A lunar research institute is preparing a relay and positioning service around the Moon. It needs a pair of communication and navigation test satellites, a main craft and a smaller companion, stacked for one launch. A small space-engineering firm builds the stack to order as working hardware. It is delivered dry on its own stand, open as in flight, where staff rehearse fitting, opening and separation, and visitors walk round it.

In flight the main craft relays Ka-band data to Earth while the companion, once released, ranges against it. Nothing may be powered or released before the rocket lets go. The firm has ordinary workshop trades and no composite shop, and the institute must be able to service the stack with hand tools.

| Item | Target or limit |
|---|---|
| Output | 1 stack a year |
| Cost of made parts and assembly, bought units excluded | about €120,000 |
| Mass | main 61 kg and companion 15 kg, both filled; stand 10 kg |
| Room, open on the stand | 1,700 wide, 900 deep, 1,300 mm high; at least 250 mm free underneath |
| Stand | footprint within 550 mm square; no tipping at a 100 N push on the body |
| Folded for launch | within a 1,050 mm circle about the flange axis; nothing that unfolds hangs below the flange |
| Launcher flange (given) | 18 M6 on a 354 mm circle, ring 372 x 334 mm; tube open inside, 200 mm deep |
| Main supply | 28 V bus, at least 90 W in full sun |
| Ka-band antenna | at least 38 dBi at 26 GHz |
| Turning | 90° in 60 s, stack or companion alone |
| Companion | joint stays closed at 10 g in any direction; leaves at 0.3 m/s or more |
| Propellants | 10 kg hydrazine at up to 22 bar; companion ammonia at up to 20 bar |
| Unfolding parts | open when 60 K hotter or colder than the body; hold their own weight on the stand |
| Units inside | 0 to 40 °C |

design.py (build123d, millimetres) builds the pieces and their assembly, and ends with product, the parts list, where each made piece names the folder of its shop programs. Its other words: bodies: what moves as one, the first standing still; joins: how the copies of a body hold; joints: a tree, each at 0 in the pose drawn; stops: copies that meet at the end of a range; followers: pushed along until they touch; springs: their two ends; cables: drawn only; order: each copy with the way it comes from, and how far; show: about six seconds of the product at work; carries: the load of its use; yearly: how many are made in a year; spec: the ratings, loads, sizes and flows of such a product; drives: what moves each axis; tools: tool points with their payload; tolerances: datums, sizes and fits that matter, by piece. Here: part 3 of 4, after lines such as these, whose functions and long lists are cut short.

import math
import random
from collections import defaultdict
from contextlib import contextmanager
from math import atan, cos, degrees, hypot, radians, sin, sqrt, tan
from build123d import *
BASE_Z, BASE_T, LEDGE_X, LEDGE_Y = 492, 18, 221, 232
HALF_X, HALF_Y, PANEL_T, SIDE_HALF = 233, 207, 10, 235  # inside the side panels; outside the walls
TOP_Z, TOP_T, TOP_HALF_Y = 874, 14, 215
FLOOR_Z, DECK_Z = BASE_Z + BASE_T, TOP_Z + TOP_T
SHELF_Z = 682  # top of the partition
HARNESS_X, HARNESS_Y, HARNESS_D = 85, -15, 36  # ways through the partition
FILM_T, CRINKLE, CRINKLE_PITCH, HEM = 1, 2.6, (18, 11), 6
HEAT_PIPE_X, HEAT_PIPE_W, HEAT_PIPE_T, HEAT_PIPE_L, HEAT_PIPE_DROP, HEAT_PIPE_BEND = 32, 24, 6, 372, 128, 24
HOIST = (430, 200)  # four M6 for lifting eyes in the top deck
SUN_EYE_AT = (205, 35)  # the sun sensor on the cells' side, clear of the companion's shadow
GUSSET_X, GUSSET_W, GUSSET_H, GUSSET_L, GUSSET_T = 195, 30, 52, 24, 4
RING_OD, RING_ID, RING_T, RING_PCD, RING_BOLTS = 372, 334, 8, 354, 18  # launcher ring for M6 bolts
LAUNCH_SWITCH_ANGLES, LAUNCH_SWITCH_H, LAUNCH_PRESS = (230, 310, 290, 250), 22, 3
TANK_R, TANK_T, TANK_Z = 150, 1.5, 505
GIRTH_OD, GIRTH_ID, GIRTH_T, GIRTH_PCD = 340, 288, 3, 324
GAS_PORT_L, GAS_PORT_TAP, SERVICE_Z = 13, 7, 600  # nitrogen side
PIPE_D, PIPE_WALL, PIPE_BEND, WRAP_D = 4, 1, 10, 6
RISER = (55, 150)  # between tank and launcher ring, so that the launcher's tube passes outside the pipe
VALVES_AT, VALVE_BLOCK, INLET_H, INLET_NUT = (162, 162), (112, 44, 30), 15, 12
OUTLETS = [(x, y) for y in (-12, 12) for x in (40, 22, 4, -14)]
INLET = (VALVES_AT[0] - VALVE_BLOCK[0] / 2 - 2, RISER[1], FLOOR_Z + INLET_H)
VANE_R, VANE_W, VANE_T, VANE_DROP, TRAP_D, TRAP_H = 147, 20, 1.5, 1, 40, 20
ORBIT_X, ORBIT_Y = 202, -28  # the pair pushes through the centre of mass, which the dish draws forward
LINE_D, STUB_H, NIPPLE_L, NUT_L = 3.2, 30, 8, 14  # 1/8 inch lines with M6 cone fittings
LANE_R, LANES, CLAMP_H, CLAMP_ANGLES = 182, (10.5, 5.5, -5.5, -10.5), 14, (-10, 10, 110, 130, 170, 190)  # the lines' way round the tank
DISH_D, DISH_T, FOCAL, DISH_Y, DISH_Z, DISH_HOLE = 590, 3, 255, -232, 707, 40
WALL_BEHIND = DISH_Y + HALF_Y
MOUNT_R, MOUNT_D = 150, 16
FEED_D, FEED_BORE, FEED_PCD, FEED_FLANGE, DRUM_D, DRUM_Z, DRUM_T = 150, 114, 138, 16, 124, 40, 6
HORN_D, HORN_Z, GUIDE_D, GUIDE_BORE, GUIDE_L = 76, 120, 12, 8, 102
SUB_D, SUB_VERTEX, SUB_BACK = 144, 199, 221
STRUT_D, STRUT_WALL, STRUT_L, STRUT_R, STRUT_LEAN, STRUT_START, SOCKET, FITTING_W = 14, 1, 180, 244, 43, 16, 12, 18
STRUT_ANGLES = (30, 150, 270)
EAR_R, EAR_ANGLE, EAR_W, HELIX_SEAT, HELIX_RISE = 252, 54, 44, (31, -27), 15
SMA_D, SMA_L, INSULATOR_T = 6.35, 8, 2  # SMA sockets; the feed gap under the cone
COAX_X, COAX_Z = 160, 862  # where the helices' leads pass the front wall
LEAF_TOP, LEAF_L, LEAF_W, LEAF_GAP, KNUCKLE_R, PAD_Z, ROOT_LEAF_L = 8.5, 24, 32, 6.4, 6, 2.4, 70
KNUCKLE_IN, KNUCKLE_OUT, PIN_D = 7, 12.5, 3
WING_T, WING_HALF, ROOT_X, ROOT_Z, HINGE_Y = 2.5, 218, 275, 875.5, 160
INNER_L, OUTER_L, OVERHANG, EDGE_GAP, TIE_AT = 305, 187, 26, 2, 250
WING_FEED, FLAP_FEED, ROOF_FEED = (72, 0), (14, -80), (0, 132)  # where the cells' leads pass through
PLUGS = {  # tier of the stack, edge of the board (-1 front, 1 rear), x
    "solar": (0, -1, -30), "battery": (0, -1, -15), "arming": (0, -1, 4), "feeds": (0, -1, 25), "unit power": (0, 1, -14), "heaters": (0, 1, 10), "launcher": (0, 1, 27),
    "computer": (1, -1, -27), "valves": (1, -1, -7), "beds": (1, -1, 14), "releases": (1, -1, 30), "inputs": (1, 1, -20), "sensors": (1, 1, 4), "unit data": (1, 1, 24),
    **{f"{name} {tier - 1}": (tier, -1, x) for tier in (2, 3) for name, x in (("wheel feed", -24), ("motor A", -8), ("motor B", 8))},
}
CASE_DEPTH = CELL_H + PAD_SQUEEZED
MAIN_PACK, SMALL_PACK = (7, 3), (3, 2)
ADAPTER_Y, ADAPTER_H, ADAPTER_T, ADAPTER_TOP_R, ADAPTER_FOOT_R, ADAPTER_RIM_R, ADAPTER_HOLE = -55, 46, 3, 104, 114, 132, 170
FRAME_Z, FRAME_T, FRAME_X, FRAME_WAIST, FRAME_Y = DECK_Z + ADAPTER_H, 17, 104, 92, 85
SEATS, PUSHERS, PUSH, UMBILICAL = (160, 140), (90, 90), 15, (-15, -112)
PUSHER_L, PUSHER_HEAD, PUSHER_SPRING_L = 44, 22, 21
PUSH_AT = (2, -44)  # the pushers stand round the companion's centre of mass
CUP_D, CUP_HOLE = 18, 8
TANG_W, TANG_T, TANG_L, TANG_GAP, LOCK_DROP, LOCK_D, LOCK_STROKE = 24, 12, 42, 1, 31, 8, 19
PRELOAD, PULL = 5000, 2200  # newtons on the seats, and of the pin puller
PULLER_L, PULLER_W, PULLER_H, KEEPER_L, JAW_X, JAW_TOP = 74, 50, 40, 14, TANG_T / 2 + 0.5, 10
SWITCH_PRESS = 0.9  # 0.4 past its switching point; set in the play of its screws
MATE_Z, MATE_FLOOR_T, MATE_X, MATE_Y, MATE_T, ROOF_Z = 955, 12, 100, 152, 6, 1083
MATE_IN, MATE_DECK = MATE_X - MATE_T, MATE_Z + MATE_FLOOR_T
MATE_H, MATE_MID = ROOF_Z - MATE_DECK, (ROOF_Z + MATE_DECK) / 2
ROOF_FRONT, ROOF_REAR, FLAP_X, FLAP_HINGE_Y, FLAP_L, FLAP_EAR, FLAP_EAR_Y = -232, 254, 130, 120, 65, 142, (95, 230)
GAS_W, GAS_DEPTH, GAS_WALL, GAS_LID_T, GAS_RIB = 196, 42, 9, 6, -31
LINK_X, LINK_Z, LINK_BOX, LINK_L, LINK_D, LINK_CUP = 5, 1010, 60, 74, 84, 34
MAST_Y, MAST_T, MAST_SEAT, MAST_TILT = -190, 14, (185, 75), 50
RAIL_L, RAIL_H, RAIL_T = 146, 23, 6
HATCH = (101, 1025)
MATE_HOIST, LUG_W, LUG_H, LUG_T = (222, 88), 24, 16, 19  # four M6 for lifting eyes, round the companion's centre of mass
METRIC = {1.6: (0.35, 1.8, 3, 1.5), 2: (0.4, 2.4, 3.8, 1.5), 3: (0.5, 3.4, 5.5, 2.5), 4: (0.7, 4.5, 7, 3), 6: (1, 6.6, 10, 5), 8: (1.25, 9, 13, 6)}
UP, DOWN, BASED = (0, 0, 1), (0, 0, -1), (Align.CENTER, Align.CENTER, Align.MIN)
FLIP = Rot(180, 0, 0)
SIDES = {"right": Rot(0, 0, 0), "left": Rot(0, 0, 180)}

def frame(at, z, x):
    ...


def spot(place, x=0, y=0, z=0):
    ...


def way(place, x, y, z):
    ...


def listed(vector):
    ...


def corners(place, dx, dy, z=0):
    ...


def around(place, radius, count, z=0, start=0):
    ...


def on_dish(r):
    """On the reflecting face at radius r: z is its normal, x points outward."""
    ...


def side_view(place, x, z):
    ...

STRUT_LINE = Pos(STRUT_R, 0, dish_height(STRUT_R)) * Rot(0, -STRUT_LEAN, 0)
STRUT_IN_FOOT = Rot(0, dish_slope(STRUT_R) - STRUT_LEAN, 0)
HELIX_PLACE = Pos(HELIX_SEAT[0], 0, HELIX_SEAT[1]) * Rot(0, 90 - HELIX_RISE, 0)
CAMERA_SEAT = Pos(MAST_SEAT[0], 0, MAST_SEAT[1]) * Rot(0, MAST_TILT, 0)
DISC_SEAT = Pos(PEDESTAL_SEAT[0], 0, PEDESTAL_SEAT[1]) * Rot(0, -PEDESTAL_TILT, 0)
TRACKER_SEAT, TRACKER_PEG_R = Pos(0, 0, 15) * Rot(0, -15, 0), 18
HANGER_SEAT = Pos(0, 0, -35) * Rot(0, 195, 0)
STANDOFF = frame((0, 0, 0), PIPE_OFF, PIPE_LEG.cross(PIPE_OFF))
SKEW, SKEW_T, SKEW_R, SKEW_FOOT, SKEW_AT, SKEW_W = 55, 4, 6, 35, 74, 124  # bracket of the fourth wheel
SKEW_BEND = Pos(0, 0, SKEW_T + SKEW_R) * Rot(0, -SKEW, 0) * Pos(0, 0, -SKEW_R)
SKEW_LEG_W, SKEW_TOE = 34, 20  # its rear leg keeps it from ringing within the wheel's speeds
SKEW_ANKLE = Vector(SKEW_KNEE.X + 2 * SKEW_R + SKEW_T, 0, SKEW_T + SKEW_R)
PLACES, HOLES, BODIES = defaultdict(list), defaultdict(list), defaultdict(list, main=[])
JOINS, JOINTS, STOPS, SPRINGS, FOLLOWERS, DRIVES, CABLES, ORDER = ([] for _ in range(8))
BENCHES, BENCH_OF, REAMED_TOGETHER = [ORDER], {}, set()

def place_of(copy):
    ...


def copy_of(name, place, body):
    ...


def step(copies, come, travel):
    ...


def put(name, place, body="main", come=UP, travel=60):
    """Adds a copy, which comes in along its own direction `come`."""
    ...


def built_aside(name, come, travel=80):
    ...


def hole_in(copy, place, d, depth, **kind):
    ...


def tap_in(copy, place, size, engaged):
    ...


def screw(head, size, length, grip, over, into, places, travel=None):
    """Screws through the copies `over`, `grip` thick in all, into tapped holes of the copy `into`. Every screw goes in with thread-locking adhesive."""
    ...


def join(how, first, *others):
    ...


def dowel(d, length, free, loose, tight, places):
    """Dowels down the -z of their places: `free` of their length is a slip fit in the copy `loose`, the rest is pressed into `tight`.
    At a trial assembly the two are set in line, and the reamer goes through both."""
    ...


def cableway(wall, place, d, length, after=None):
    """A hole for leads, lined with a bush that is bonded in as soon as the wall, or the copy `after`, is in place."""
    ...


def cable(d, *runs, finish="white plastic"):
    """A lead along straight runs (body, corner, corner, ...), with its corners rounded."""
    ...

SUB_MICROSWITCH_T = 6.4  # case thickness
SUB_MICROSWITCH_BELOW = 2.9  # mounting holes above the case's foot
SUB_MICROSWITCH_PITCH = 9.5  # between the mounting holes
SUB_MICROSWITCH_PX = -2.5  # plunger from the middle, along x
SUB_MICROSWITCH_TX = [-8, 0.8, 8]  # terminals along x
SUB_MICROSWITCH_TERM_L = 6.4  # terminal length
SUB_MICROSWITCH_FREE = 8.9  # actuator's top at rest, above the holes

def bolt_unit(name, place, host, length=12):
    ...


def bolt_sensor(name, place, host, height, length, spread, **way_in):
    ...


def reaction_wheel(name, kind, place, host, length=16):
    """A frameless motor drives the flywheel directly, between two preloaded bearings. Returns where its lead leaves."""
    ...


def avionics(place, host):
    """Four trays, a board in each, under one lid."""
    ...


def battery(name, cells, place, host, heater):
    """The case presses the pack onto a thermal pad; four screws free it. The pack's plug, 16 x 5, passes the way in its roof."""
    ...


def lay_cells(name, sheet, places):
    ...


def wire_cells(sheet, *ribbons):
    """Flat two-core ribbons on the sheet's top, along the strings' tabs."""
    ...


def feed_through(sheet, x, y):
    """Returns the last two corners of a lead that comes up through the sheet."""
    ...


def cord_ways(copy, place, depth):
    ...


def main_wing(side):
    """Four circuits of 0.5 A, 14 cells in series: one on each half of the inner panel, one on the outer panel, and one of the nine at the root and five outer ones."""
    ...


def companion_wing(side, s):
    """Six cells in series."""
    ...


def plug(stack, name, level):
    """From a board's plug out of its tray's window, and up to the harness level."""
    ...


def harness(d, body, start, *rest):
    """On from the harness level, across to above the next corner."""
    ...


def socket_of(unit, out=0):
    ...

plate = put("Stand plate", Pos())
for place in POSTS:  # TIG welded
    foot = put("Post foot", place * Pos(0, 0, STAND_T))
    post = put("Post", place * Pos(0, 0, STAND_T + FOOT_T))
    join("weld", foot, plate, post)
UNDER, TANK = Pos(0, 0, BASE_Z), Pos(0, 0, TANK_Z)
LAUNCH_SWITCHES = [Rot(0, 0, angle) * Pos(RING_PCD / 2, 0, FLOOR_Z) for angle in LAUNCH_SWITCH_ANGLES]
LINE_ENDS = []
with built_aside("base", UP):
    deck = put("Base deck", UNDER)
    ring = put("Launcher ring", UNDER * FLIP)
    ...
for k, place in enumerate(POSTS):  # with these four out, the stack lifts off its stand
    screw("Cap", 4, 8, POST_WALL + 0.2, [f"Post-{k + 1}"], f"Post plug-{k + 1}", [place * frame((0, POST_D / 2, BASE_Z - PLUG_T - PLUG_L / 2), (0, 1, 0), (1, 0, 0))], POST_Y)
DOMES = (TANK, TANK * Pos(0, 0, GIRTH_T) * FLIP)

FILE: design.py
SERVICE = frame((0, HALF_Y - PANEL_T, SERVICE_Z), (0, 1, 0), (1, 0, 0))
with built_aside("tank", UP, 200):  # TIG welded
    girth = put("Girth ring", TANK)
    for place in around(TANK, 0, 4):
        vane = copy_of("Tank vane", place * Rot(90, 0, 0) * Pos(0, 0, -VANE_T / 2), "main")
        BENCHES[-1].append({"put": [vane], "path": [listed(way(place, -4, 0, 0)), [0, 0, 2 * TANK_R]]})
        join("weld", girth, vane)
    for place, port in zip(DOMES, ("Tank port", "Gas port")):
        with built_aside(f"dome with {port.lower()}", way(place, *DOWN), 160):
            dome = put("Tank dome", place)
            join("weld", dome, girth, put(port, place * Pos(0, 0, -TANK_R) * Rot(0, 0, -90 * (port == "Gas port")), come=DOWN))
            if port == "Tank port":
                join("weld", dome, put("Screen trap", place, travel=160))
    tank_heaters = [put("Tank heater", place * Rot(0, 0, 75), come=DOWN, travel=160) for place in DOMES]
    for k, heater in enumerate(tank_heaters):
        join("glue", f"Tank dome-{k + 1}", heater)
    gas_pipe = put("Gas pipe", Pos(), come=(0, 1, 0), travel=200)
    nitrogen = put("Pressurant valve", SERVICE)
    hole_in(nitrogen, SERVICE * Pos(0, 0, -22) * FLIP, PIPE_D + 0.1, 5)
    join("weld", gas_pipe, "Gas port-1", nitrogen)
    film = put("Tank blanket", TANK, come=DOWN, travel=200)
    join("glue", tank_heaters[0], film)
    standoff = put("Pipe standoff", TANK * STANDOFF)
    pipe = put("Feed pipe", Pos(), come=(1, 0, 0), travel=200)
    join("weld", "Tank port-1", pipe)  # behind a copper shield; the blanket's hole stands clear of the port
    wrap = copy_of("Line heater", Pos(), "main")
    BENCHES[-1].append({"put": [wrap], "in_place": "wound"})
    join("glue", pipe, wrap)
    join("glue", standoff, "Tank dome-1", wrap)
screw("Cap", 4, 12, GIRTH_T, [girth], deck, around(Pos(), GIRTH_PCD / 2, 12, TANK_Z + GIRTH_T, 25))
for k, place in enumerate(LAUNCH_SWITCHES):  # the launcher's flange presses their plungers flush with the ring
    name = f"launch switch {k + 1}"
    tap_in(deck, place, 8, BASE_T)
    hole_in(ring, place * Pos(0, 0, -BASE_T), 5, RING_T)
    step([copy_of("Launch switch", place, "main"), copy_of("Launch plunger", place * Pos(0, 0, -BASE_T - RING_T - LAUNCH_PRESS), name)], UP, 40)
    JOINTS.append({"name": name, "type": "slide", "on": "main", "moves": name, "at": listed(place.position), "axis": UP, "range": [0, LAUNCH_PRESS]})
VALVES = Pos(*VALVES_AT, FLOOR_Z)
valves = put("Valve module", VALVES, come=(1, 0, 0), travel=150)
hole_in(valves, Pos(INLET) * Pos(2 - INLET_NUT, 0) * Rot(0, -90, 0), PIPE_D, INLET_NUT - 2)
join("crimp", valves, pipe)  # a ferrule, which the fitting's nut swages onto the pipe
screw("Cap", 4, 40, VALVE_BLOCK[2], [valves], deck, corners(VALVES, VALVE_BLOCK[0] - 10, VALVE_BLOCK[1] - 10, VALVE_BLOCK[2]))
join("glue", valves, put("Foil heater", VALVES * frame((-12, -VALVE_BLOCK[1] / 2, INLET_H), (0, -1, 0), UP), come=(1, 0, 0)))
# The lines are laid in their clamps, and their nuts are tightened and leak-tested, before the walls go up.
OUTLET_NUTS = [VALVES * Pos(*outlet, VALVE_BLOCK[2] + 5) for outlet in OUTLETS]
LINE_ENDS.sort(key=lambda end: (end.X < 0, -end.Y))
INLET_NUTS = [Pos(end.X, end.Y, FLOOR_Z + STUB_H - NIPPLE_L + 1) for end in LINE_ENDS]
step([copy_of("Line nut", place, "main") for place in OUTLET_NUTS + INLET_NUTS], UP, 20)
for angle in CLAMP_ANGLES:
    place = Rot(0, 0, angle) * Pos(LANE_R, 0, FLOOR_Z)
    screw("Cap", 3, 20, CLAMP_H, [put("Line clamp", place)], deck, around(place, 4.5, 2, CLAMP_H, 90))

WALL_MID, SIDE_MID = (FLOOR_Z + TOP_Z) / 2, (BASE_Z + TOP_Z) / 2
ANTENNA = frame((0, DISH_Y, DISH_Z), (0, -1, 0), (1, 0, 0))
SPOKES = around(ANTENNA, 0, 6)


def on_rear(x, z, y=HALF_Y):
    return frame((x, y, z), (0, 1, 0), (-1, 0, 0))


def on_front(x, z, y=-HALF_Y):
    return frame((x, y, z), (0, -1, 0), (1, 0, 0))


def on_side(s, x, y, z):
    return frame((s * x, y, z), (s, 0, 0), (0, s, 0))


def gussets(wall, turn):
    for x in (-GUSSET_X, GUSSET_X):
        place = turn * frame((x, HALF_Y, FLOOR_Z), UP, (0, 1, 0))
        screw("Cap", 3, 10, GUSSET_T, [put("Gusset", place, come=(1, 0, 0))], wall, [place * Pos(GUSSET_T, y, 30) * Rot(0, 90, 0) for y in (-6.75, 6.75)])


def stand_wall(wall, turn):
    dowel(4, 26, BASE_T, deck, wall, [turn * UNDER * Pos(x, HALF_Y - PANEL_T / 2) * FLIP for x in (-115, 115)])
    screw("Cap", 4, 30, BASE_T, [deck], wall, [turn * UNDER * Pos(x, HALF_Y - PANEL_T / 2) * FLIP for x in (-205, -70, 70, 205)])
    for gusset in [copy for copy in BODIES["main"] if "Gusset" in copy][-2:]:
        screw("Cap", 3, 10, GUSSET_T, [gusset], deck, [place_of(gusset) * Pos(16, y, GUSSET_T) for y in (-6.75, 6.75)])


with built_aside("front wall", (0, -1, 0)):
    front = put("Front wall", on_rear(0, WALL_MID, -HALF_Y))
    gussets(front, SIDES["left"])
    for s in (-1, 1):
        cableway(front, on_front(s * COAX_X, COAX_Z), 5, PANEL_T)
    for spoke in SPOKES:
        place = spoke * Pos(side_view(on_dish(MOUNT_R), 0, -DISH_T)[0], 0)
        screw("Flush", 4, 20, PANEL_T, [front], put("Dish post", place), [place * Pos(0, 0, WALL_BEHIND - PANEL_T) * FLIP])
hole_in(front, on_front(0, DISH_Z), 16, PANEL_T)
stand_wall(front, SIDES["left"])
BAY = Pos(0, 0, SHELF_Z)
HEAT_PIPES = [frame((s * HEAT_PIPE_X, HALF_Y - PANEL_T, SHELF_Z - PANEL_T), UP, (0, -1, 0)) for s in (-1, 1)]
with built_aside("partition", UP, 340):  # heat pipes and units are bolted over thermal filler
    shelf = put("Partition", BAY * FLIP)
    for place in HEAT_PIPES:
        screw("Cap", 3, 12, HEAT_PIPE_T, [put("Heat pipe", place, come=DOWN)], shelf, [place * Pos(x, y, -HEAT_PIPE_T) * FLIP for x in (130, 260, 360) for y in (-8, 8)])
SHELF_SCREWS = [on_rear(x, SHELF_Z - PANEL_T / 2) for x in (-215, -122, 122, 215)]
screw("Flush", 4, 20, PANEL_T, [front], shelf, [SIDES["left"] * place for place in SHELF_SCREWS])
STACK, MAIN_BATTERY = BAY * Pos(0, 66), BAY * Pos(-165, -112) * Rot(0, 0, 90)
avionics(STACK, shelf)

TRACKER, ARMING = on_rear(-144, 557), on_rear(-75, 600)
with built_aside("rear wall", (0, 1, 0)):
    rear = put("Rear wall", on_front(0, WALL_MID, HALF_Y))
    gussets(rear, SIDES["right"])
    LEADS = {"y": reaction_wheel("wheel y", "Large", on_front(0, 806, HALF_Y - PANEL_T), rear)}
    wedge = put("Tracker wedge", TRACKER)
    dowel(3, 16, PANEL_T, rear, wedge, [TRACKER * Pos(2, y, -PANEL_T) * FLIP for y in (-20, 20)])
    screw("Flush", 4, 20, PANEL_T, [rear], wedge, [TRACKER * Pos(14, y, -PANEL_T) * FLIP for y in (-12, 12)])
    pegs = around(TRACKER * TRACKER_SEAT, TRACKER_PEG_R, 2)
    dowel(3, 8, 4, None, wedge, [peg * Pos(0, 0, 4) for peg in pegs])
    head = put("Star tracker", TRACKER * TRACKER_SEAT)
    hole_in(head, pegs[0] * FLIP, 3.02, 5)
    screw("Cap", 3, 60, 54, [head], wedge, corners(TRACKER * TRACKER_SEAT, 44, 46, 54))
    hole_in(wedge, TRACKER * FLIP, 6, 15)
    cableway(rear, TRACKER, 5, PANEL_T)
    place = on_rear(120, 565)
    cell = put("Reflector cell", place)
    screw("Cap", 4, 12, 4, [cell], rear, around(place, 30, 3, 4, 90))
    join("glue", cell, put("Corner cube", place * Pos(0, 0, 3)))
    bolt_sensor("Arming plug", ARMING, rear, 10, 16, 26)
    cableway(rear, ARMING, 8, PANEL_T)
stand_wall(rear, SIDES["right"])
for x, z in ((VALVES_AT[0], FLOOR_Z + VALVE_BLOCK[2] - 10), (0, SERVICE_Z)):  # the tank is filled, pressurised and drained from outside
    hole_in(rear, on_rear(x, z), 14, PANEL_T)
screw("Cap", 3, 16, PANEL_T, [rear], nitrogen, around(SERVICE, 13, 2, PANEL_T, 90))
for k, place in enumerate(HEAT_PIPES):
    screw("Cap", 3, 16, PANEL_T, [rear], f"Heat pipe-{k + 1}", corners(place * Pos(-PANEL_T, 0, -76) * Rot(0, -90, 0), 76, 16))
place = TRACKER * TRACKER_SEAT * Pos(28, 0, 27) * Rot(0, 90, 0)
screw("Cap", 3, 8, 4, [put("Tracker baffle", place)], head, around(place, 18, 3, 4))

screw("Flush", 4, 20, PANEL_T, [rear], shelf, SHELF_SCREWS)
radio = bolt_unit("Ka radio", BAY * Pos(0, -115), shelf)
hole_in(radio, on_front(0, DISH_Z, -180), GUIDE_D + 0.8, 7)  # choked socket
router = bolt_unit("Router", BAY * Pos(170, -105) * Rot(0, 0, 90), shelf)
gyro = bolt_unit("Gyro", BAY * Pos(-160, 12), shelf)
battery("Main", MAIN_PACK, MAIN_BATTERY, shelf, "Foil heater")
LEADS["z"] = reaction_wheel("wheel z", "Large", BAY * Pos(-150, 120), shelf)
place = BAY * Pos(128, 88) * Rot(0, 0, 45)
bracket = put("Skew bracket", place)
screw("Cap", 4, 12, SKEW_T, [bracket], shelf, [place * Pos(10 - SKEW_FOOT, y, SKEW_T) for y in (-50, 0, 50)])
screw("Cap", 4, 12, SKEW_T, [bracket], shelf, [place * Pos(SKEW_ANKLE.X + SKEW_TOE - 7, y, SKEW_T) for y in (-7, 7)])
LEADS["skew"] = reaction_wheel("wheel skew", "Large", place * SKEW_BEND * Pos(SKEW_AT, 0), bracket, 14)
transponder = bolt_unit("Transponder", on_rear(-72, 822, PANEL_T - HALF_Y), front)
oscillator = bolt_unit("Oscillator", on_rear(72, 822, PANEL_T - HALF_Y), front)

side_panels = {}
for (side, turn), s in zip(SIDES.items(), (1, -1)):
    with built_aside(f"{side} side", (s, 0, 0)):
        side_panels[side] = put("Side panel", on_side(-s, -HALF_X - PANEL_T, 0, SIDE_MID))
        bolt_sensor("Wing release", on_side(-s, -HALF_X, 0, ROOT_Z - TIE_AT), side_panels[side], 14, 20, 32)
        if side == "left":
            LEADS["x"] = reaction_wheel("wheel x", "Large", on_side(1, -HALF_X, 20, 800), side_panels[side])
    rows = [(deck, [(y, BASE_Z + BASE_T / 2) for y in (-170, -50, 50, 170)]), (shelf, [(y, SHELF_Z - PANEL_T / 2) for y in (-60, 60)])]
    rows += [(wall, [(k * (HALF_Y - PANEL_T / 2), z) for z in (545, 700, 850)]) for wall, k in ((front, -1), (rear, 1))]
    for into, row in rows:
        screw("Flush", 4, 20, PANEL_T, [side_panels[side]], into, [on_side(s, HALF_X + PANEL_T, y, z) for y, z in row])

ADAPTER, MAST = Pos(0, ADAPTER_Y, FRAME_Z), Pos(0, MAST_Y, DECK_Z)
CONE_SEAT, SUN_EYE = MAST * Pos(269, 0, 86), Pos(*SUN_EYE_AT, DECK_Z)
with built_aside("top deck", UP):
    top_deck = put("Top deck", Pos(0, 0, DECK_Z) * FLIP)
    mast = put("Deck mast", MAST)
    screw("Flush", 4, 25, TOP_T, [top_deck], mast, [MAST * Pos(x, 0, -TOP_T) * FLIP for x in (164, 196)])
    bolt_sensor("Monitor camera", MAST * CAMERA_SEAT, mast, 38, 45, 26)
    place = MAST * frame((160, -MAST_T / 2, 48), (0, -1, 0), (1, 0, 0)) * Rot(0, 0, 140)
    screw("Cap", 4, 12, 6, [put("Mast arm", place)], mast, [place * Pos(x, 0, 6) for x in (-3, 8)])
    tap_in(mast, CONE_SEAT, 8, 10)
    put("Antenna feedthrough", CONE_SEAT)
    tap_in(put("Cone antenna", CONE_SEAT * Pos(0, 0, INSULATOR_T)), CONE_SEAT * Pos(0, 0, INSULATOR_T) * FLIP, 4, 6)
    for s in (-1, 1):
        bolt_sensor("Wing connector", on_side(s, HALF_X + PANEL_T, 0, ROOT_Z + 3.5), top_deck, 10, 16, 34)
    screw("Button", 3, 20, TOP_T, [top_deck], put("Fine sun sensor", SUN_EYE), around(SUN_EYE * FLIP, 7, 2, TOP_T))
    cableway(top_deck, SUN_EYE, 4, TOP_T)
for wall, turn, side in zip((rear, front), SIDES.values(), SIDES):
    screw("Flush", 4, 25, TOP_T, [top_deck], wall, [turn * Pos(x, HALF_Y - PANEL_T / 2, DECK_Z) for x in (-90, 0, 90)])
    screw("Flush", 4, 25, TOP_T, [top_deck], side_panels[side], [turn * Pos(HALF_X + PANEL_T / 2, y, DECK_Z) for y in (-HINGE_Y, -55, 55, HINGE_Y)])
cableway(top_deck, Pos(0, ADAPTER_Y + 40, DECK_Z), 20, TOP_T)
for place in corners(Pos(0, ORBIT_Y), *HOIST, DECK_Z):
    tap_in(top_deck, place, 6, TOP_T)

for side, s in zip(SIDES, (1, -1)):
    film = put("Side blanket", on_side(s, HALF_X + PANEL_T, 0, SIDE_MID))
    join("glue", side_panels[side], film)
    for copy in (side_panels[side], film):
        cord_ways(copy, on_side(-s, -HALF_X, 0, ROOT_Z - TIE_AT), PANEL_T + FILM_T + CRINKLE)

hub = put("Dish hub", ANTENNA)
with built_aside("reflector", (0, -1, 0)):
    dish = put("Dish", ANTENNA)
    for s in (1, -1):
        ear = ANTENNA * Rot(0, 0, 90 - s * (90 - EAR_ANGLE)) * on_dish(EAR_R)
        with built_aside(f"helix {2 + s}", way(ear, *DOWN)):
            bracket = put("Helix bracket", ear)
            screw("Cap", 3, 10, 4, [put("Helix antenna", ear * HELIX_PLACE)], bracket, around(ear * HELIX_PLACE, 17.5, 2, 4, 90))
        screw("Button", 4, 10, DISH_T, [dish], bracket, corners(ear, 28, 28, 0.4))
        hole_in(bracket, ear * HELIX_PLACE, 11, 14)
        inside = [(s * COAX_X, -130, COAX_Z), (-72 + s * 5, -110, 822), socket_of(transponder) + Vector(s * 5, 0, 0)]
        cable(2.2, ("main", spot(ear * HELIX_PLACE, z=-SMA_L), spot(ear * HELIX_PLACE, z=-30), (s * COAX_X, -228, COAX_Z), *inside), finish="black plastic")
for k, spoke in enumerate(SPOKES):
    screw("Black", 4, 12, DISH_T, [dish], f"Dish post-{k + 1}", [spoke * on_dish(MOUNT_R)])
with built_aside("feed", (0, -1, 0), 160):
    feed = put("Feed base", ANTENNA)
    horn = put("Feed horn", ANTENNA)
    screw("Cap", 3, 12, DRUM_T, [feed], horn, around(ANTENNA * Pos(0, 0, DRUM_Z - DRUM_T) * FLIP, 22, 4))
    join("glue", horn, put("Waveguide", ANTENNA * Pos(0, 0, DRUM_Z + 4 - GUIDE_L), come=DOWN))  # conductive epoxy
screw("Cap", 4, 50, FEED_FLANGE - WALL_BEHIND, [feed, dish, hub], front, around(ANTENNA, FEED_PCD / 2, 8, FEED_FLANGE))
with built_aside("tripod", (0, -1, 0)):
    sub = put("Subreflector", ANTENNA)
    for angle in STRUT_ANGLES:
        spoke = ANTENNA * Rot(0, 0, angle)
        head = put("Strut head", spoke)
        screw("Cap", 3, 10, 5, [head], sub, [spoke * Pos(65, y, SUB_BACK + 5) for y in (-4.5, 4.5)])
        strut = put("Strut", spoke * STRUT_LINE * Pos(0, 0, STRUT_START), come=DOWN)
        foot = put("Strut foot", spoke * on_dish(STRUT_R), come=way(STRUT_IN_FOOT, *DOWN))
        join("glue", strut, head, foot)
        for fitting, z in ((foot, SOCKET / 2), (head, STRUT_L - SOCKET / 2)):  # a cross bolt backs each bond
            place = place_of(strut) * Pos(0, -FITTING_W / 2, z) * Rot(90, 0, 0)
            for copy in (fitting, strut):
                hole_in(copy, place, METRIC[3][1], FITTING_W)
            put("Cap screw M3x25", place, travel=30)
            put("Nut M3", place * Pos(0, 0, -FITTING_W) * FLIP, travel=10)
for k, place in enumerate(PLACES["Strut foot"]):
    screw("Button", 3, 8, DISH_T, [dish], f"Strut foot-{k + 1}", [place * Pos(x, 0, -DISH_T) * FLIP for x in (-8, 4, 12)])

for side in SIDES:
    main_wing(side)

LOCK, PARTING = Pos(0, ADAPTER_Y, MATE_Z - LOCK_DROP), Pos(0, ADAPTER_Y, MATE_Z)

PULLER_SEAT = LOCK * Pos(JAW_X + PULLER_L / 2, 0, JAW_TOP - PULLER_H) * FLIP
SWITCHES = [on_side(s, FRAME_WAIST, ADAPTER_Y, MATE_Z - SUB_MICROSWITCH_FREE + SWITCH_PRESS) for s in (1, -1)]
with built_aside("separation system", UP):
    cradle = put("Separation frame", ADAPTER)
    for place in corners(ADAPTER, *SEATS, FRAME_T):
        hole_in(cradle, place, 8, FRAME_T, ream=True)
        join("glue", cradle, put("Seat cone", place))  # retaining compound; the load goes through the shoulder
    for k, place in enumerate(corners(Pos(*PUSH_AT, MATE_Z), *PUSHERS)):
        name, seat = f"pusher {k + 1}", place * Pos(0, 0, FRAME_Z + FRAME_T - MATE_Z)
        hole_in(cradle, seat, 16, FRAME_T, ream=True)
        housing = put("Pusher housing", seat)
        join("glue", cradle, housing)
        spring = put("Pusher spring", place * Pos(0, 0, -PUSHER_HEAD - PUSHER_SPRING_L))
        pusher = put("Pusher", place, name)
        tail = place * Pos(0, 0, -PUSHER_L - 2 - PUSH) * FLIP
        washer = put("Stop washer", tail, name)
        screw("Button", 4, 10, 0.8, [], pusher, [tail * Pos(0, 0, 0.8)])
        JOINTS.append({"name": name, "type": "slide", "on": "main", "moves": name, "at": listed(spot(place, z=-PUSHER_HEAD)), "axis": UP, "range": [0, PUSH], "after": {"separation": PUSH}})
        STOPS.append({"joint": name, "at": PUSH, "between": [washer, housing]})
        SPRINGS.append({"copy": spring, "from": ["main", listed(place_of(spring).position)], "to": [name, listed(spot(place, z=-PUSHER_HEAD))]})
        FOLLOWERS.append({"joint": name, "between": [pusher, "Companion floor-1"], "toward": 1})
    puller, lock_pin = copy_of("Pin puller", LOCK, "main"), copy_of("Release pin", LOCK * Rot(0, 90, 0), "release pin")
    step([puller, lock_pin], DOWN, 60)
    screw("Cap", 4, 50, PULLER_H, [puller], cradle, corners(PULLER_SEAT, PULLER_L - 14, PULLER_W - 12))
    screw("Cap", 3, 25, 20, [put("Pin keeper", LOCK, come=(-1, 0, 0), travel=100)], cradle, around(LOCK * Pos(-JAW_X - KEEPER_L / 2, 0) * FLIP, 10, 2, 10, 90))
    place = Pos(*UMBILICAL, FRAME_Z) * FLIP
    screw("Button", 3, 8, 2, [put("Umbilical socket", place)], cradle, around(place, 12, 2, 2, 90))
    hole_in(cradle, place, 13.5, FRAME_T)
    for side, place in zip(SIDES, SWITCHES):
        name = f"{side} switch"
        plunger = copy_of("Switch plunger", place * Pos(0, -SWITCH_PRESS), name)
        step([copy_of("Separation switch", place, "main"), copy_of("Switch terminals", place, "main"), plunger], way(place, *UP), 30)
        screw("Cap", 2, 12, SUB_MICROSWITCH_T, [], cradle, around(place, SUB_MICROSWITCH_PITCH / 2, 2, SUB_MICROSWITCH_T))
        JOINTS.append({"name": name, "type": "slide", "on": "main", "moves": name, "at": listed(spot(place, SUB_MICROSWITCH_PX, 6.5, SUB_MICROSWITCH_T / 2)), "axis": UP,
                       "range": [0, SWITCH_PRESS], "after": {"separation": PUSH}})
        FOLLOWERS.append({"joint": name, "between": [plunger, f"Companion {side} wall-1"], "toward": 1})
    screw("Cap", 4, 8, 0, [], cradle, [on_front(x, FRAME_Z + FRAME_T / 2, ADAPTER_Y + 5 - FRAME_Y) for x in (26, 42)])  # for earthing straps
    adapter = put("Adapter", ADAPTER * FLIP)
    screw("Cap", 4, 12, ADAPTER_T, [adapter], cradle, [place for spread in ((164, 96), (108, 154)) for place in corners(ADAPTER * FLIP, *spread, ADAPTER_T)])
    hole_in(adapter, LOCK * Pos(ADAPTER_FOOT_R, 0) * Rot(0, 90, 0), 6, 12)  # for the rod that pushes the pin home
screw("Button", 4, 10, ADAPTER_T, [adapter], top_deck, [Pos(0, ADAPTER_Y, DECK_Z + ADAPTER_T) * Rot(0, 0, 90 * k + a) * Pos(ADAPTER_RIM_R - 7, 0) for k in range(4) for a in (-16, 16)])
JOINTS.append({"name": "release pin", "type": "slide", "on": "main", "moves": "release pin", "at": listed(spot(LOCK, 16)), "axis": [1, 0, 0], "range": [0, LOCK_STROKE]})
DRIVES.append({"joint": "release pin", "by": [puller, lock_pin], "rated": PULL, "peak": PULL, "speed": 50})
JOINTS.append({"name": "separation", "type": "slide", "on": "main", "moves": "companion", "at": listed(spot(PARTING, z=-12)), "axis": UP, "range": [0, 250],
               "after": {"release pin": LOCK_STROKE}, "comes_out": True, "holds_by": [lock_pin, "Release tang-1"]})
STOPS.append({"joint": "separation", "at": 0, "between": ["Companion floor-1", "Seat cone-1"]})

CABIN = Pos(0, 0, MATE_DECK)
MATE_STACK, MATE_BATTERY, MATE_REAR = CABIN * Pos(-29, 14), CABIN * Pos(56, -5) * Rot(0, 0, 90), MATE_Y - 3
GAS = on_front(0, MATE_MID, -MATE_Y - GAS_LID_T)
GAS_FACE, ROOF = GAS * Pos(0, 0, GAS_DEPTH), Pos(0, 0, ROOF_Z)
NOZZLES = [GAS * Pos(GAS_W / 2, y, 20) * Rot(0, 90, 0) for y in (-3, -26, -39)] + [GAS_FACE * Pos(74, -36)]
NOZZLES += [GAS * Pos(52, -MATE_H / 2, 20) * Rot(90, 0, 0)]  # with this one, which points down, they turn the craft both ways about every axis
ELBOWS = [(-143, 1041), (-143, 1022), (-143, 1007), (-125, 992), (-125, 983), (-125, 974)]
LINK, HANGER = GAS_FACE * Pos(LINK_X, LINK_Z - MATE_MID), ROOF * Pos(-66, 232) * Rot(0, 0, 160)
CAMERA, MATE_ARMING = on_rear(32, 1036, MATE_REAR), on_rear(32, 990, MATE_REAR)
with built_aside("companion", UP):
    floor = put("Companion floor", Pos(0, 0, MATE_Z), "companion")
    for place in corners(PARTING * FLIP, *SEATS):
        hole_in(floor, place, CUP_HOLE, MATE_FLOOR_T, sink=CUP_D)  # cups of the seats
    # Once the pin is home, a long key through the roof tightens the tension screw to the preload, 5 N m. Pin and cones are dry-lubricated.
    tang = put("Release tang", PARTING * Rot(0, 0, 90), "companion", DOWN)
    put("Tension washer", PARTING * Pos(0, 0, MATE_FLOOR_T), "companion")
    screw("Cap", 6, 25, 1.6 + MATE_FLOOR_T + TANG_GAP, [floor], tang, [PARTING * Pos(0, 0, MATE_FLOOR_T + 1.6)])
    dowel(3, 20, MATE_FLOOR_T + TANG_GAP, floor, tang, around(PARTING, 8.5, 2, MATE_FLOOR_T, 90))  # they guide the tang
    place = CABIN * Pos(*UMBILICAL)
    screw("Button", 3, 8, 2, [put("Umbilical plug", place, "companion")], floor, around(place, 12, 2, 2, 90))
    hole_in(floor, place, 13.5, MATE_FLOOR_T)
    avionics(MATE_STACK, floor)
    battery("Companion", SMALL_PACK, MATE_BATTERY, floor, "Companion foil heater")
    mate_gyro = bolt_unit("Companion gyro", CABIN * Pos(-45, -116) * Rot(0, 0, 90), floor, 10)
    LEADS["mate z"] = reaction_wheel("companion wheel z", "Small", CABIN * Pos(48, -103), floor)
    with built_aside("companion rear", (0, 1, 0)):
        back = put("Companion rear wall", on_front(0, MATE_MID, MATE_REAR), "companion")
        LEADS["mate y"] = reaction_wheel("companion wheel y", "Small", on_front(-35, MATE_MID + 10, MATE_REAR - MATE_T) * Rot(0, 0, 90), back)
        bolt_sensor("Infrared camera", CAMERA, back, 34, 40, 36)
        bolt_sensor("Arming plug", MATE_ARMING, back, 10, 16, 26)
    screw("Button", 3, 20, MATE_FLOOR_T, [floor], back, [Pos(x, MATE_REAR - MATE_T / 2, MATE_Z) * FLIP for x in (-60, 60)])
    mate_walls = {}
    for side, s in zip(SIDES, (1, -1)):
        with built_aside(f"companion {side} side", (s, 0, 0)):
            wall = mate_walls[side] = put(f"Companion {side} wall", on_side(-s, -MATE_X, 0, (MATE_Z + ROOF_Z) / 2), "companion")
            place = on_side(s, MATE_X, 110, 967)
            screw("Cap", 3, 25, 19, [put("Aft antenna", place, "companion")], wall, around(place * Pos(0, 6), 7, 2, 19))
            cableway(wall, place * Pos(0, 6), 5, MATE_T)
            place = on_side(-s, -MATE_IN, -10, ROOF_Z - LEAF_TOP - FLAP_L + RAIL_T - 1)  # behind the stowed wing's rail
            bolt_sensor("Cord cutter", place, wall, 6, 10, 22)
            cord_ways(wall, place, MATE_T)
            for y in (PUSH_AT[1] - MATE_HOIST[1] / 2, PUSH_AT[1] + MATE_HOIST[1] / 2):
                lug = bolt_sensor("Lifting lug", on_side(s, MATE_X, y, ROOF_Z - LUG_H / 2), wall, LUG_T, 25, 16)
                tap_in(lug, Pos(s * MATE_HOIST[0] / 2, y, ROOF_Z), 6, 10)
            if side == "right":
                LEADS["mate x"] = reaction_wheel("companion wheel x", "Small", on_side(-1, -MATE_IN, 88, MATE_MID + 10) * Rot(0, 0, 90), wall)
            else:
                mate_radio = bolt_unit("Companion radio", on_side(1, -MATE_IN, -97, 1016), wall, 10)
                for y, z in ELBOWS:
                    hole_in(wall, on_side(s, MATE_X, y, z), 6, MATE_T, ream=True)
                    join("press", wall, put("Coax elbow", on_side(s, MATE_X, y, z) * Rot(0, 0, 180), "companion"))
                place = on_side(s, MATE_X, *HATCH)
                screw("Button", 3, 6, 1.5, [put("Access cover", place, "companion")], wall, [place * Pos(x, 18.5 * k, 1.5) for x in (-33, 33) for k in range(-2, 3)])
        screw("Button", 3, 12, MATE_T, [wall], floor, [on_side(s, MATE_X, y, MATE_Z + MATE_FLOOR_T / 2) for y in (-142, -75, 45, 135)])
        screw("Button", 3, 12, MATE_T, [wall], back, [on_side(s, MATE_X, MATE_REAR - MATE_T / 2, z) for z in (985, 1020, 1055)])
    with built_aside("cold-gas module", UP, 170):
        with built_aside("ammonia vessel", (0, -1, 0)):  # vacuum brazed over rim and ribs, so that nothing passes the valve by
            gas = put("Ammonia tank", GAS, "companion")
            join("braze", gas, put("Ammonia lid", GAS * Pos(0, 0, -GAS_LID_T), "companion", DOWN))
        # The heater keeps the vapour room the warmest, and the valve is pulsed to hold 2 bar at that room's own sensor.
        join("glue", "Ammonia lid-1", put("Companion foil heater", GAS * Pos(76, 16, -GAS_LID_T) * FLIP, "companion"))
        ports = [("Fill valve", gas, GAS_FACE * Pos(-67, 40)), ("Pressure sensor", gas, GAS_FACE * Pos(-50, 40)), ("Pressure sensor", "Ammonia lid-1", GAS * Pos(50, 16, -GAS_LID_T) * FLIP)]
        for name, host, place in ports + [("Cold-gas thruster", gas, place) for place in NOZZLES]:
            tap_in(host, place, 6, GAS_WALL)
            put(name, place, "companion")
        bolt_sensor("Valve cover", GAS_FACE * Pos(-48, 42), gas, 20, 25, 74)
        bolt_sensor("Isolation valve", GAS_FACE * Pos(35, 37), gas, 16, 20, 32)
        for place in around(GAS_FACE * Pos(35, 37), 8, 2):
            hole_in(gas, place, 2.5, GAS_WALL)  # from the liquid room through the valve and its restrictor into the vapour room
        with built_aside("link feed", (0, -1, 0)):
            box = put("Link base", LINK, "companion")
            place = LINK * Pos(0, 0, LINK_L - 14) * FLIP * Rot(0, 0, 90)
            hole_in(bolt_sensor("Link launcher", place, box, 3, 8, 20), place * FLIP, GUIDE_BORE, 22)
        screw("Cap", 3, 8, 4, [box], gas, corners(LINK, 46, LINK_BOX + 12, 4))
        place = LINK * frame((-LINK_BOX / 2, 2, 39), (-1, 0, 0), (0, 0, 1))
        bolt_sensor("Link amplifier", place, box, 10, 16, 28)
        cableway(box, place, 5, 6)
        cable(2.2, ("companion", spot(place), spot(LINK, -5.6, 2, 39)), finish="copper")
        cup = put("Link cup", LINK * Pos(0, 0, LINK_L), "companion")
        screw("Button", 3, 12, 6, [cup], box, around(LINK, 22, 3, LINK_L + 6, 90))
        join("glue", cup, put("Link probe", LINK * Pos(0, 0, LINK_L), "companion"))  # conductive epoxy
        hole_in(box, LINK * Pos(0, 0, LINK_L), GUIDE_BORE, 14)
    hole_in(floor, NOZZLES[4] * FLIP, 16, MATE_FLOOR_T)
    screw("Button", 3, 16, MATE_FLOOR_T, [floor], gas, [Pos(x, -178, MATE_Z) * FLIP for x in (-70, 0, 70)])
    with built_aside("companion roof", UP):
        roof = put("Companion roof", ROOF, "companion")
        lay_cells("Four cell string", roof, [Pos(x, -84) for x in (-45, 45)])
        lay_cells("Three cell string", roof, [Pos(x, 64) for x in (-42, 42)])  # two circuits of seven cells
        wire_cells(roof, *([ROOF_FEED, (0, -6), (s * 4.7, -20)] for s in (-1, 1)))
        hole_in(roof, ROOF * Pos(0, ADAPTER_Y, WING_T), 8, WING_T)  # for the key of the tension screw
        for place in corners(ROOF * Pos(0, PUSH_AT[1]), *MATE_HOIST, WING_T):
            hole_in(roof, place, METRIC[6][1], WING_T)  # for the lifting eyes
        place = ROOF * frame((52, 0, WING_T), UP, (0, 1, 0))
        pedestal = put("Antenna pedestal", place, "companion")
        screw("Button", 3, 8, WING_T, [roof], pedestal, [place * Pos(-208, y, -WING_T) * FLIP for y in (-18, 18)])
        place = place * DISC_SEAT * Pos(0, 14)
        ground = put("Ground disc", place, "companion")
        screw("Button", 3, 10, 5, [ground], pedestal, around(place, 30, 6, 5)[3:])
        for spare in around(place, 30, 6, 5)[:3]:
            hole_in(ground, spare, METRIC[3][1], 5)
        join("glue", ground, put("Crossed dipole", place * Pos(0, 0, 24) * Rot(0, 0, 20), "companion"))
        ledge = put("Antenna shelf", ROOF * Pos(0, ROOF_FRONT - 4), "companion", DOWN)
        screw("Button", 3, 8, WING_T, [roof], ledge, [ROOF * Pos(x, ROOF_FRONT + 6, WING_T) for x in (-8, 96)])
        hanger = put("Tracker hanger", HANGER, "companion", DOWN)
        screw("Button", 3, 8, WING_T, [roof], hanger, around(HANGER, 10, 2, WING_T))
        head = bolt_sensor("Small star tracker", HANGER * HANGER_SEAT * Rot(0, 0, 90), hanger, 35, 40, 14)
        place = HANGER * HANGER_SEAT * Pos(-18, 0, 17.5) * Rot(0, -90, 0)
        screw("Cap", 2, 8, 3, [put("Small baffle", place, "companion")], head, around(place, 7.5, 2, 3))
    for side, s in zip(SIDES, (1, -1)):
        screw("Button", 3, 8, WING_T, [roof], mate_walls[side], [ROOF * Pos(s * (MATE_X - MATE_T / 2), y, WING_T) for y in (-120, 0, 120)])
    screw("Button", 3, 8, WING_T, [roof], gas, [ROOF * Pos(x, -178, WING_T) for x in (-70, 70)])
    screw("Button", 3, 8, WING_T, [roof], back, [ROOF * Pos(x, MATE_REAR - MATE_T / 2, WING_T) for x in (-70, 70)])
    for side, s in zip(SIDES, (1, -1)):
        companion_wing(side, s)
ORDER[-1]["aside"] = {lock_pin: [LOCK_STROKE, 0, 0]}

# ================================================================ harness and propellant lines

LEVEL, LOW_LEVEL, MATE_LEVEL = 846, SHELF_Z - 26, ROOF_Z - 10


def main_lead(d, name, *rest):
    harness(d, "main", plug(STACK, name, LEVEL + 4 * PLUGS[name][0]), *rest)


def lower_lead(d, name, *rest):
    """Down through the partition, and over the tank to above the next corner."""
    x, y, _ = rest[0]
    through = ((HARNESS_X if x > 0 else -HARNESS_X) + PLUGS[name][2] / 3, HARNESS_Y + y / 20)
    main_lead(d, name, (*through, LOW_LEVEL), (x, y, LOW_LEVEL), *rest)


def mate_lead(d, name, *rest):
    harness(d, "companion", plug(MATE_STACK, name, MATE_LEVEL + 2 * PLUGS[name][0]), *rest)


def unit_lead(d, first, second, shift, finish):
    """From the socket of a unit on the front wall or the partition to that of another."""
    a, b = (socket_of(unit) + way(place_of(unit), shift, 0, 0) for unit in (first, second))
    bends = [(end.X, -115, end.Z) if unit in (transponder, oscillator) else (end.X, end.Y, 822) for unit, end in ((first, a), (second, b))]
    cable(d, ("main", a, *bends, b), finish=finish)


for wheel, name in (("x", "motor A 1"), ("y", "motor B 1"), ("z", "motor A 2"), ("skew", "motor B 2")):
    main_lead(2.5, name, *LEADS[wheel])
lower_lead(5, "arming", spot(ARMING, z=-40), spot(ARMING))
for place in LAUNCH_SWITCHES[:2]:
    lower_lead(1.5, "launcher", spot(place, z=LAUNCH_SWITCH_H))
for place, s in zip(LAUNCH_SWITCHES[2:], (1, -1)):  # the companion's two, through the umbilical
    top = spot(place, z=LAUNCH_SWITCH_H)
    cable(1.5, ("main", top, (top.X, top.Y, LOW_LEVEL), *((s * HARNESS_X, HARNESS_Y - 13, z) for z in (LOW_LEVEL, LEVEL)), *((s - 5, ADAPTER_Y + 44, z) for z in (LEVEL, 897)),
                *((UMBILICAL[0] + s - 4, UMBILICAL[1], z) for z in (897, FRAME_Z - 6))))
for unit in (radio, router, gyro, transponder, oscillator):
    ends = [socket_of(unit, 22), socket_of(unit)][unit in (radio, router, gyro):]
    main_lead(3, "unit power", *ends)
    main_lead(2, "unit data", *(end + way(place_of(unit), 3, 0, 0) for end in ends))
unit_lead(3, router, radio, 7, "blue plastic")  # the relayed data
unit_lead(2.2, oscillator, radio, -5, "black plastic")  # the reference frequency
unit_lead(2.2, oscillator, transponder, 8, "black plastic")
for s in (-1, 1):
    harness(2, "main", plug(STACK, "solar", TOP_Z - 7), (s * (HALF_X - 22), 0, ROOT_Z + 3.5), (s * (HALF_X + PANEL_T), 0, ROOT_Z + 3.5))
    lower_lead(1.5, "releases", (s * (HALF_X - 30), 0, ROOT_Z - TIE_AT), (s * (HALF_X - 14), 0, ROOT_Z - TIE_AT))
    terminal = SWITCHES[s < 0] * Pos(SUB_MICROSWITCH_TX[0], -SUB_MICROSWITCH_BELOW - SUB_MICROSWITCH_TERM_L, SUB_MICROSWITCH_T / 2)
    cableway(adapter, Pos(terminal.position.X, terminal.position.Y, FRAME_Z), 4, ADAPTER_T)
    main_lead(1.5, "inputs", (s * 4, ADAPTER_Y + 38, 897), (terminal.position.X, ADAPTER_Y + 34, 897), spot(terminal, y=-40), spot(terminal))
main_lead(2, "releases", (3, ADAPTER_Y + 44, 915), (20, ADAPTER_Y + 38, 915), (20, ADAPTER_Y + PULLER_W / 2, 915))
main_lead(2, "unit data", (0, ADAPTER_Y + 42, 897), (*UMBILICAL, 897), (*UMBILICAL, FRAME_Z - 6))
lower_lead(2, "sensors", spot(TRACKER, z=-30), spot(TRACKER * TRACKER_SEAT))
lower_lead(1.5, "inputs", spot(SUN_SEAT))
main_lead(1.5, "sensors", spot(SUN_EYE))
lower_lead(2, "valves", spot(VALVES, -35, -10, VALVE_BLOCK[2] + 38))
lower_lead(1.5, "inputs", spot(VALVES, -35, 11, VALVE_BLOCK[2] + 20))
on_valves, on_main_pack, on_small_pack, on_vapour = PLACES["Foil heater"] + PLACES["Companion foil heater"]
main_lead(2, "heaters", spot(on_main_pack, z=4))
lower_lead(1.5, "heaters", spot(on_valves, z=16), spot(on_valves, z=4))
lower_lead(1.5, "heaters", (RISER[0] + 30, RISER[1], INLET[2] + WRAP_D / 2))
lower, upper = (place_of(heater) * Pos(TANK_R + 2, 0, -10) for heater in tank_heaters)
lower_lead(1.2, "heaters", spot(lower, 3, -13), spot(lower))
lower_lead(1.5, "heaters", spot(upper, 12, 6), spot(upper, 1, 6))
BEHIND_MAST = MAST_Y + 32
cableway(top_deck, Pos(190, BEHIND_MAST, DECK_Z), 8, TOP_T)
main_lead(1.5, "sensors", (191, BEHIND_MAST, 968), (191, MAST_Y + 18, 968))
cable(2.2, ("main", socket_of(transponder) + Vector(8, 0, 0), (-64, -100, 822), (188, -100, 822), (188, BEHIND_MAST, 840), (188, BEHIND_MAST, 920), spot(CONE_SEAT, z=-50), spot(CONE_SEAT, z=-10 - SMA_L)), finish="black plastic")
for k, (end, outlet, inlet) in enumerate(zip(LINE_ENDS, OUTLET_NUTS, INLET_NUTS)):
    for name, s in (("valves", 1), ("beds", -1)):
        lower_lead(1.5, name, (end.X, end.Y + 8 * s, FLOOR_Z + 20), (end.X, end.Y + 2.5 * s, FLOOR_Z + 8), end + Vector(0, 2.5 * s, 0))
    # Each line runs round the tank in a lane of its own; the outermost leaves first. Rigid 1/8 inch titanium tube with a welded cone at each end
    angles = [(), range(25, -30, -10), range(25, -30, -10), range(25, -40, -10), range(75, 150, 10), range(75, 210, 10), range(75, 220, 10), range(75, 230, 10)][k]
    lane = [spot(Rot(0, 0, angle), LANE_R + LANES[k % 4], 0, FLOOR_Z + CLAMP_H / 2) for angle in angles]
    start, stop, level = spot(outlet, z=NUT_L), spot(inlet, z=NUT_L), 592 - 5 * (k % 4)
    over = [(point.X, point.Y, level) for point in (start, *lane[:1], *lane[-1:], stop)]
    cable(LINE_D, ("main", start, *over[:2], *lane, *over[2:], stop), finish="titanium")

for stack, body, pack, level in ((STACK, "main", MAIN_BATTERY, LEVEL), (MATE_STACK, "companion", MATE_BATTERY, MATE_LEVEL)):
    pole = spot(pack, z=CASE_DEPTH)
    for shift, colour in ((1.6, "red"), (-1.6, "black")):
        cable(3, (body, *(Vector(p) + Vector(shift, shift, shift * (p is not pole)) for p in (*plug(stack, "battery", level), (pole.X, pole.Y, level), pole))), finish=f"{colour} plastic")
    for low, high, out in (("feeds", "computer", 20), ("feeds", "wheel feed 1", 23), ("feeds", "wheel feed 2", 23), ("computer", "wheel feed 1", 26), ("computer", "wheel feed 2", 26)):
        a, b = plug(stack, low, 0)[0], plug(stack, high, 0)[0]
        cable(2.5, (body, a, a - Vector(0, out, 0), b - Vector(0, out, 0), b))

for wheel, name in (("mate x", "motor B 1"), ("mate y", "motor A 1"), ("mate z", "motor B 2")):
    mate_lead(2, name, *LEADS[wheel])
for name, shift in (("unit power", 0), ("unit data", -3)):
    mate_lead(2, name, *(socket_of(mate_radio, out) + Vector(0, shift, 0) for out in (16, 0)))
    mate_lead(2, name, socket_of(mate_gyro) + Vector(0, shift, 0))
mate_lead(2, "heaters", spot(on_small_pack, z=4))
mate_lead(2, "heaters", spot(on_vapour, z=22), spot(on_vapour, z=4))
mate_lead(1.5, "inputs", *(spot(PLACES["Pressure sensor"][1], z=z) for z in (28, 15)))
mate_lead(1.5, "solar", feed_through(roof, *ROOF_FEED)[1])
for place in PLACES["Cord cutter"]:
    mate_lead(1.5, "releases", spot(place, 0, 7, 2))
for name, shift in (("unit data", 2), ("launcher", -2)):
    mate_lead(2, name, (UMBILICAL[0] + shift, UMBILICAL[1], MATE_DECK + 6))
for place, d, name in ((CAMERA, 2, "sensors"), (MATE_ARMING, 5, "arming")):
    cableway(back, place, d + 3, MATE_T)
    mate_lead(d, name, spot(place, z=-12 - 4 * d), spot(place))
cableway(back, on_rear(4, 1066, MATE_REAR), 5, MATE_T)
cable(1.5, ("companion", *plug(MATE_STACK, "sensors", 1066), (4, 84, 1066), (4, 185, 1066), spot(HANGER * HANGER_SEAT, 34, 0, 17), spot(HANGER * HANGER_SEAT, 18, 0, 17)))
for y in (-13, 40):  # ways through the tank's rib
    hole_in("Ammonia lid-1", GAS * Pos(GAS_RIB, y), 5.4, GAS_LID_T)
    cableway(gas, GAS_FACE * Pos(GAS_RIB, y), 5, GAS_DEPTH + GAS_LID_T, after="Fill valve-1")
mate_lead(1.5, "inputs", spot(GAS, GAS_RIB, 40, -30), spot(GAS_FACE, GAS_RIB, 40, 9), spot(GAS_FACE, -43, 40, 9))
mate_lead(1.5, "unit power", spot(GAS, GAS_RIB, -11.9, -20), spot(GAS_FACE, GAS_RIB, -11.9, 5))
cableway(mate_walls["right"], on_side(1, MATE_X, -138, 1062), 8, MATE_T)
way_out = [*plug(MATE_STACK, "valves", 1062), (70, -138, 1062)]
for k, place in enumerate(NOZZLES[:3]):
    end = spot(place, z=6 + 5 * k) + Vector(0, 5, 0)
    cable(1.2, ("companion", *way_out, (end.X + 2, -138, 1062), (end.X + 2, -156, end.Z), end), finish="black plastic")
for end in (spot(NOZZLES[3], 5, 0, 9), spot(GAS_FACE, 55, 37, 9)):
    cable(1.2, ("companion", *way_out, (106, -138, 1062), (106, end.Y, 1062), *[(106, end.Y, end.Z)] * (end.Z < 1050), end), finish="black plastic")
end = spot(NOZZLES[4], 5, 0, 17)
cable(1.2, ("companion", *way_out, (106, -138, 1062), (104, -162, end.Z), end), finish="black plastic")
FEEDER = socket_of(mate_radio)
cable(2.2, ("companion", FEEDER + Vector(0, -6, 0), (GAS_RIB, FEEDER.Y - 6, MATE_MID - 13.8), spot(GAS_FACE, GAS_RIB, -13.8, 5)), finish="black plastic")
for s in (-1, 1):
    start = FEEDER + Vector(0, 6 + s, 0)
    cable(2.2, ("companion", start, start + Vector(24, 0, 0), (start.X + 24, start.Y, 1066), (16 + 2 * s, 110, 1066), (16 + 2 * s, 110, 973), (s * MATE_X, 110, 973)), finish="black plastic")
seat = place_of(ground)
hole_in(pedestal, seat, 5, 40)
below, above = feed_through(roof, 89, -146)
cable(2.2, ("companion", FEEDER, FEEDER + Vector(20, 0, 0), (10, -128, 1056), (*tuple(below)[:2], 1056), above + Vector(0, 0, 10), above + Vector(0, -38, 10), spot(seat, z=-44), spot(seat, z=14)))

# Semi-rigid coax loops on the companion's side, between the radio's stages
for (ya, za), (yb, zb), reach in zip(ELBOWS[:3], ELBOWS[:2:-1], (-52, -72, -90)):
    x = -MATE_X - 6.5
    cable(2.2, ("companion", (x, ya + 16, za), (x, reach, za), (x, reach, zb), (x, yb + 16, zb)), finish="black plastic")

# ================================================================ materials and bought parts

PLATE, SHEET, TITANIUM, STAINLESS, STEEL = "aluminium 6061-T6", "aluminium 5052-H32", "titanium grade 2", "stainless steel 303", "mild steel S235"
BARE, BLACK, WHITE, PALE, GREY, SLATE, NAVY, GOLD = "aluminium", "#141416 paint", "white paint", "#c9cbcf paint", "#96989e paint", "#66728c paint", "#22304a paint", "gold"
MADE = [
    (STEEL, PALE, ["Stand plate", "Post foot", "Post", "Post plug"]),
    (PLATE, BARE, ["Base deck", "Launcher ring", "Partition", "Side panel", "Top deck", "Thruster wedge", "Tracker wedge", "Reflector cell", "Dish post", "Dish hub", "Waveguide",
                   "Strut foot", "Strut head", "Board tray", "Main battery case", "Companion battery case", "Large wheel base", "Small wheel base", "Large wheel bell",
                   "Small wheel bell", "Mast arm", "Separation frame", "Pusher housing", "Companion floor", "Antenna shelf", "Lifting lug"]),
    (PLATE, BLACK, ["Front wall", "Strut", "Tie rail"]),
    (PLATE, WHITE, ["Rear wall", "Sun wedge", "Helix bracket", "Antenna pedestal", "Ground disc"]),
    (PLATE, PALE, ["Feed base", "Feed horn", "Companion left wall", "Companion right wall", "Companion rear wall"]),
    (PLATE, GREY, ["Subreflector"]),
    (PLATE, "#55555a paint", ["Ammonia tank", "Ammonia lid"]),
    (PLATE, SLATE, ["Deck mast", "Hinge cap"]),
    (PLATE, NAVY, ["Gusset", "Valve cover"]),
    (PLATE, GOLD, ["Tracker baffle", "Small baffle", "Tracker hanger", "Link base", "Link cup", "Link probe", "Cone antenna"]),
    (PLATE, BLACK, ["Companion roof"]),
    (PLATE, PALE, ["Inner panel", "Outer panel", "Companion left wing", "Companion right wing"]),
    (SHEET, BLACK, ["Dish"]),
    (SHEET, GREY, ["Adapter"]),
    (SHEET, "#a9b4c6 paint", ["Access cover"]),
    (SHEET, BARE, ["Skew bracket", "Tray lid", "Cord clamp"]),
    (TITANIUM, "#2c2c2e paint", ["Tank dome", "Girth ring", "Tank port", "Feed pipe"]),
    (TITANIUM, "titanium", ["Seat cone", "Release tang", "Tank vane", "Gas port", "Gas pipe"]),
    (STAINLESS, "stainless steel", ["Wheel shaft", "Large flywheel", "Small flywheel", "Pusher"]),
    ("stainless steel 420", "stainless steel", ["Latch bolt"]),
    ("aluminium 7075-T6", SLATE, ["Hinge clevis"]),
    ("phosphor bronze", SLATE, ["Hinge tongue", "Stop tongue"]),
    ("phosphor bronze", "bronze", ["Root tongue", "Pin keeper"]),
    ("spring steel", "steel", ["Root spring", "Panel spring", "Latch spring", "Pusher spring"]),
    ("PTFE", "white plastic", ["Spring arbor"]),
    ("acetal (POM)", "white plastic", ["Wing buffer"]),
    ("phenolic laminate", "black plastic", ["Pipe standoff"]),
    ("PET", "silver", ["Side blanket"]),  # the film comes aluminised
    ("PET", "#2c2c2e plastic", ["Tank blanket", "Wing skid"]),
    ("FR4", "green", ["Power board", "Control board", "Wheel board"]),
]
MOTOR, PULLER = "vacuum-rated frameless brushless motor, stack 40 by 8, 0.1 N m at 2.7 A, with Hall ring", f"shape-memory pin puller actuator 28 V 1 A, spring-driven and resettable, {PULL} N, stroke {LOCK_STROKE}"
SWITCH, CELLS = "subminiature microswitch 20 x 10 x 6.4, 5 A 250 V, solder", "40 x 80, with diodes, on a polyimide backing"
LAUNCH_SWITCH = "sealed plunger limit switch with M8 stud and return spring, 28 V 1 A, closed when pressed"
BOUGHT = {  # what is bought, its finish, its grams
    "Attitude thruster": ("hydrazine thruster 1 N with valve 28 V, valve and catalyst-bed heaters 2 W, and heat shield", "stainless steel", 330),
    "Orbit thruster": ("hydrazine thruster 20 N with valve 28 V, valve and catalyst-bed heaters 4 W, and heat shield", SLATE, 420),
    "Valve module": ("propellant isolation valve module 28 V, normally closed, with filter, capped fill and drain valve, pressure transducer, 4 mm compression inlet and 8 outlets", "titanium", 760),
    "Pressurant valve": ("titanium nitrogen fill valve with flange, cap and a 4 mm weld socket", "titanium", 34),
    "Screen trap": ("titanium screen cup 40 x 20, 30 micron mesh", "titanium", 10),
    "Line nut": ("swivel nut of a cone fitting for 1/8 inch tube", "titanium", 3.5),
    "Line clamp": ("split PEEK clamp for four 1/8 inch tubes", "#b8a888 plastic", 8),
    "Tank heater": ("gored polyimide foil heater 28 V 25 W with thermostat and thermal fuse", "#c8841e plastic", 45),
    "Line heater": ("self-adhesive heating tape 28 V 3 W with thermostat, thermal fuse and black insulating wrap", "#2c2c2e plastic", 7),
    "Heat pipe": (f"flanged aluminium and ammonia heat pipe {HEAT_PIPE_W} x {HEAT_PIPE_T}, 490 long, with one bend", BARE, 150),
    "Launch switch": (LAUNCH_SWITCH, "stainless steel", 16),
    "Launch plunger": (LAUNCH_SWITCH, "stainless steel", 3),
    "Helix antenna": ("S-band quadrifilar helix antenna with quadrature feed network and SMA socket", WHITE, 28),
    "Antenna feedthrough": ("SMA antenna mount with M8 shell and insulated M4 stud", GOLD, 7),
    "Crossed dipole": ("S-band turnstile antenna with balun, phasing line and SMP socket in its stem", WHITE, 12),
    "Link launcher": (f"Ka-band coax to round waveguide adapter, bore {GUIDE_BORE}", GOLD, 12),
    "Ka radio": ("dual-frequency Ka-band transceiver 28 V 45 W", BLACK, 3400),
    "Router": ("space data router 28 V 12 W", BLACK, 1500),
    "Transponder": ("S-band command transponder 28 V 8 W", GOLD, 700),
    "Oscillator": ("ultra-stable oscillator 28 V 5 W", GOLD, 600),
    "Gyro": ("three-axis fibre-optic gyro 28 V 4 W", BLACK, 450),
    "Companion radio": ("inter-satellite ranging transceiver 12 V 8 W", GOLD, 480),
    "Companion gyro": ("three-axis MEMS gyro 12 V 1.5 W", BLACK, 55),
    "Main battery": ("lithium-ion pack 7S3P 18650, 25.2 V 10 Ah, with protection, thermistor and keyed plug", "#2a62b8 plastic", 1080),
    "Companion battery": ("lithium-ion pack 3S2P 18650, 10.8 V 6.7 Ah, with protection, thermistor and keyed plug", "#2a62b8 plastic", 320),
    "Foil heater": ("polyimide foil heater 28 V 2 W with thermostat and thermal fuse", "#c8841e plastic", 2),
    "Companion foil heater": ("polyimide foil heater 12 V 2 W with thermostat and thermal fuse", "#c8841e plastic", 2),
    "Star tracker": ("star tracker head 5 V 1.5 W", GOLD, 350),
    "Small star tracker": ("miniature star tracker head 5 V 1 W", "#6e4a22 paint", 90),
    "Monitor camera": ("monitor camera 5 V 1 W", "#7a5a40 paint", 90),
    "Infrared camera": ("infrared camera 5 V 1.5 W", BLACK, 140),
    "Sun sensor": ("coarse sun sensor 5 V", BARE, 12),
    "Fine sun sensor": ("digital sun sensor 5 V", GREY, 35),
    "Wing release": ("thermal knife for a hold-down cord 28 V 10 W, with U-shaped cord guide", BARE, 30),

    "Cord cutter": ("burn-resistor cutter for a hold-down cord 12 V 6 W, with U-shaped cord guide", "green", 5),
    "Hinge pin": (f"hardened dowel pin {PIN_D} m6 x {LEAF_W}, DIN 6325", "steel", 1.8),
    "Wing connector": ("keyed micro-D connector pair, 9 ways 3 A", "white plastic", 8),
    "Arming plug": ("arming socket with its flight plug, two poles of 20 A", GOLD, 14),
    "Umbilical socket": ("pull-apart connector socket with floating insert, 7 ways", GOLD, 14),
    "Umbilical plug": ("pull-apart connector plug, 7 ways", GOLD, 12),
    "Separation switch": (SWITCH, "black plastic", 1.3),
    "Switch terminals": (SWITCH, "silver-plated", 0.28),
    "Switch plunger": (SWITCH, "red plastic", 0.02),
    "Pin puller": (PULLER, BARE, 540),
    "Release pin": (PULLER, "stainless steel", 17),
    "Fill valve": ("ammonia fill valve M6, EPDM seal", "stainless steel", 14),
    "Pressure sensor": ("pressure transducer M6, 25 bar, EPDM seal", "stainless steel", 16),
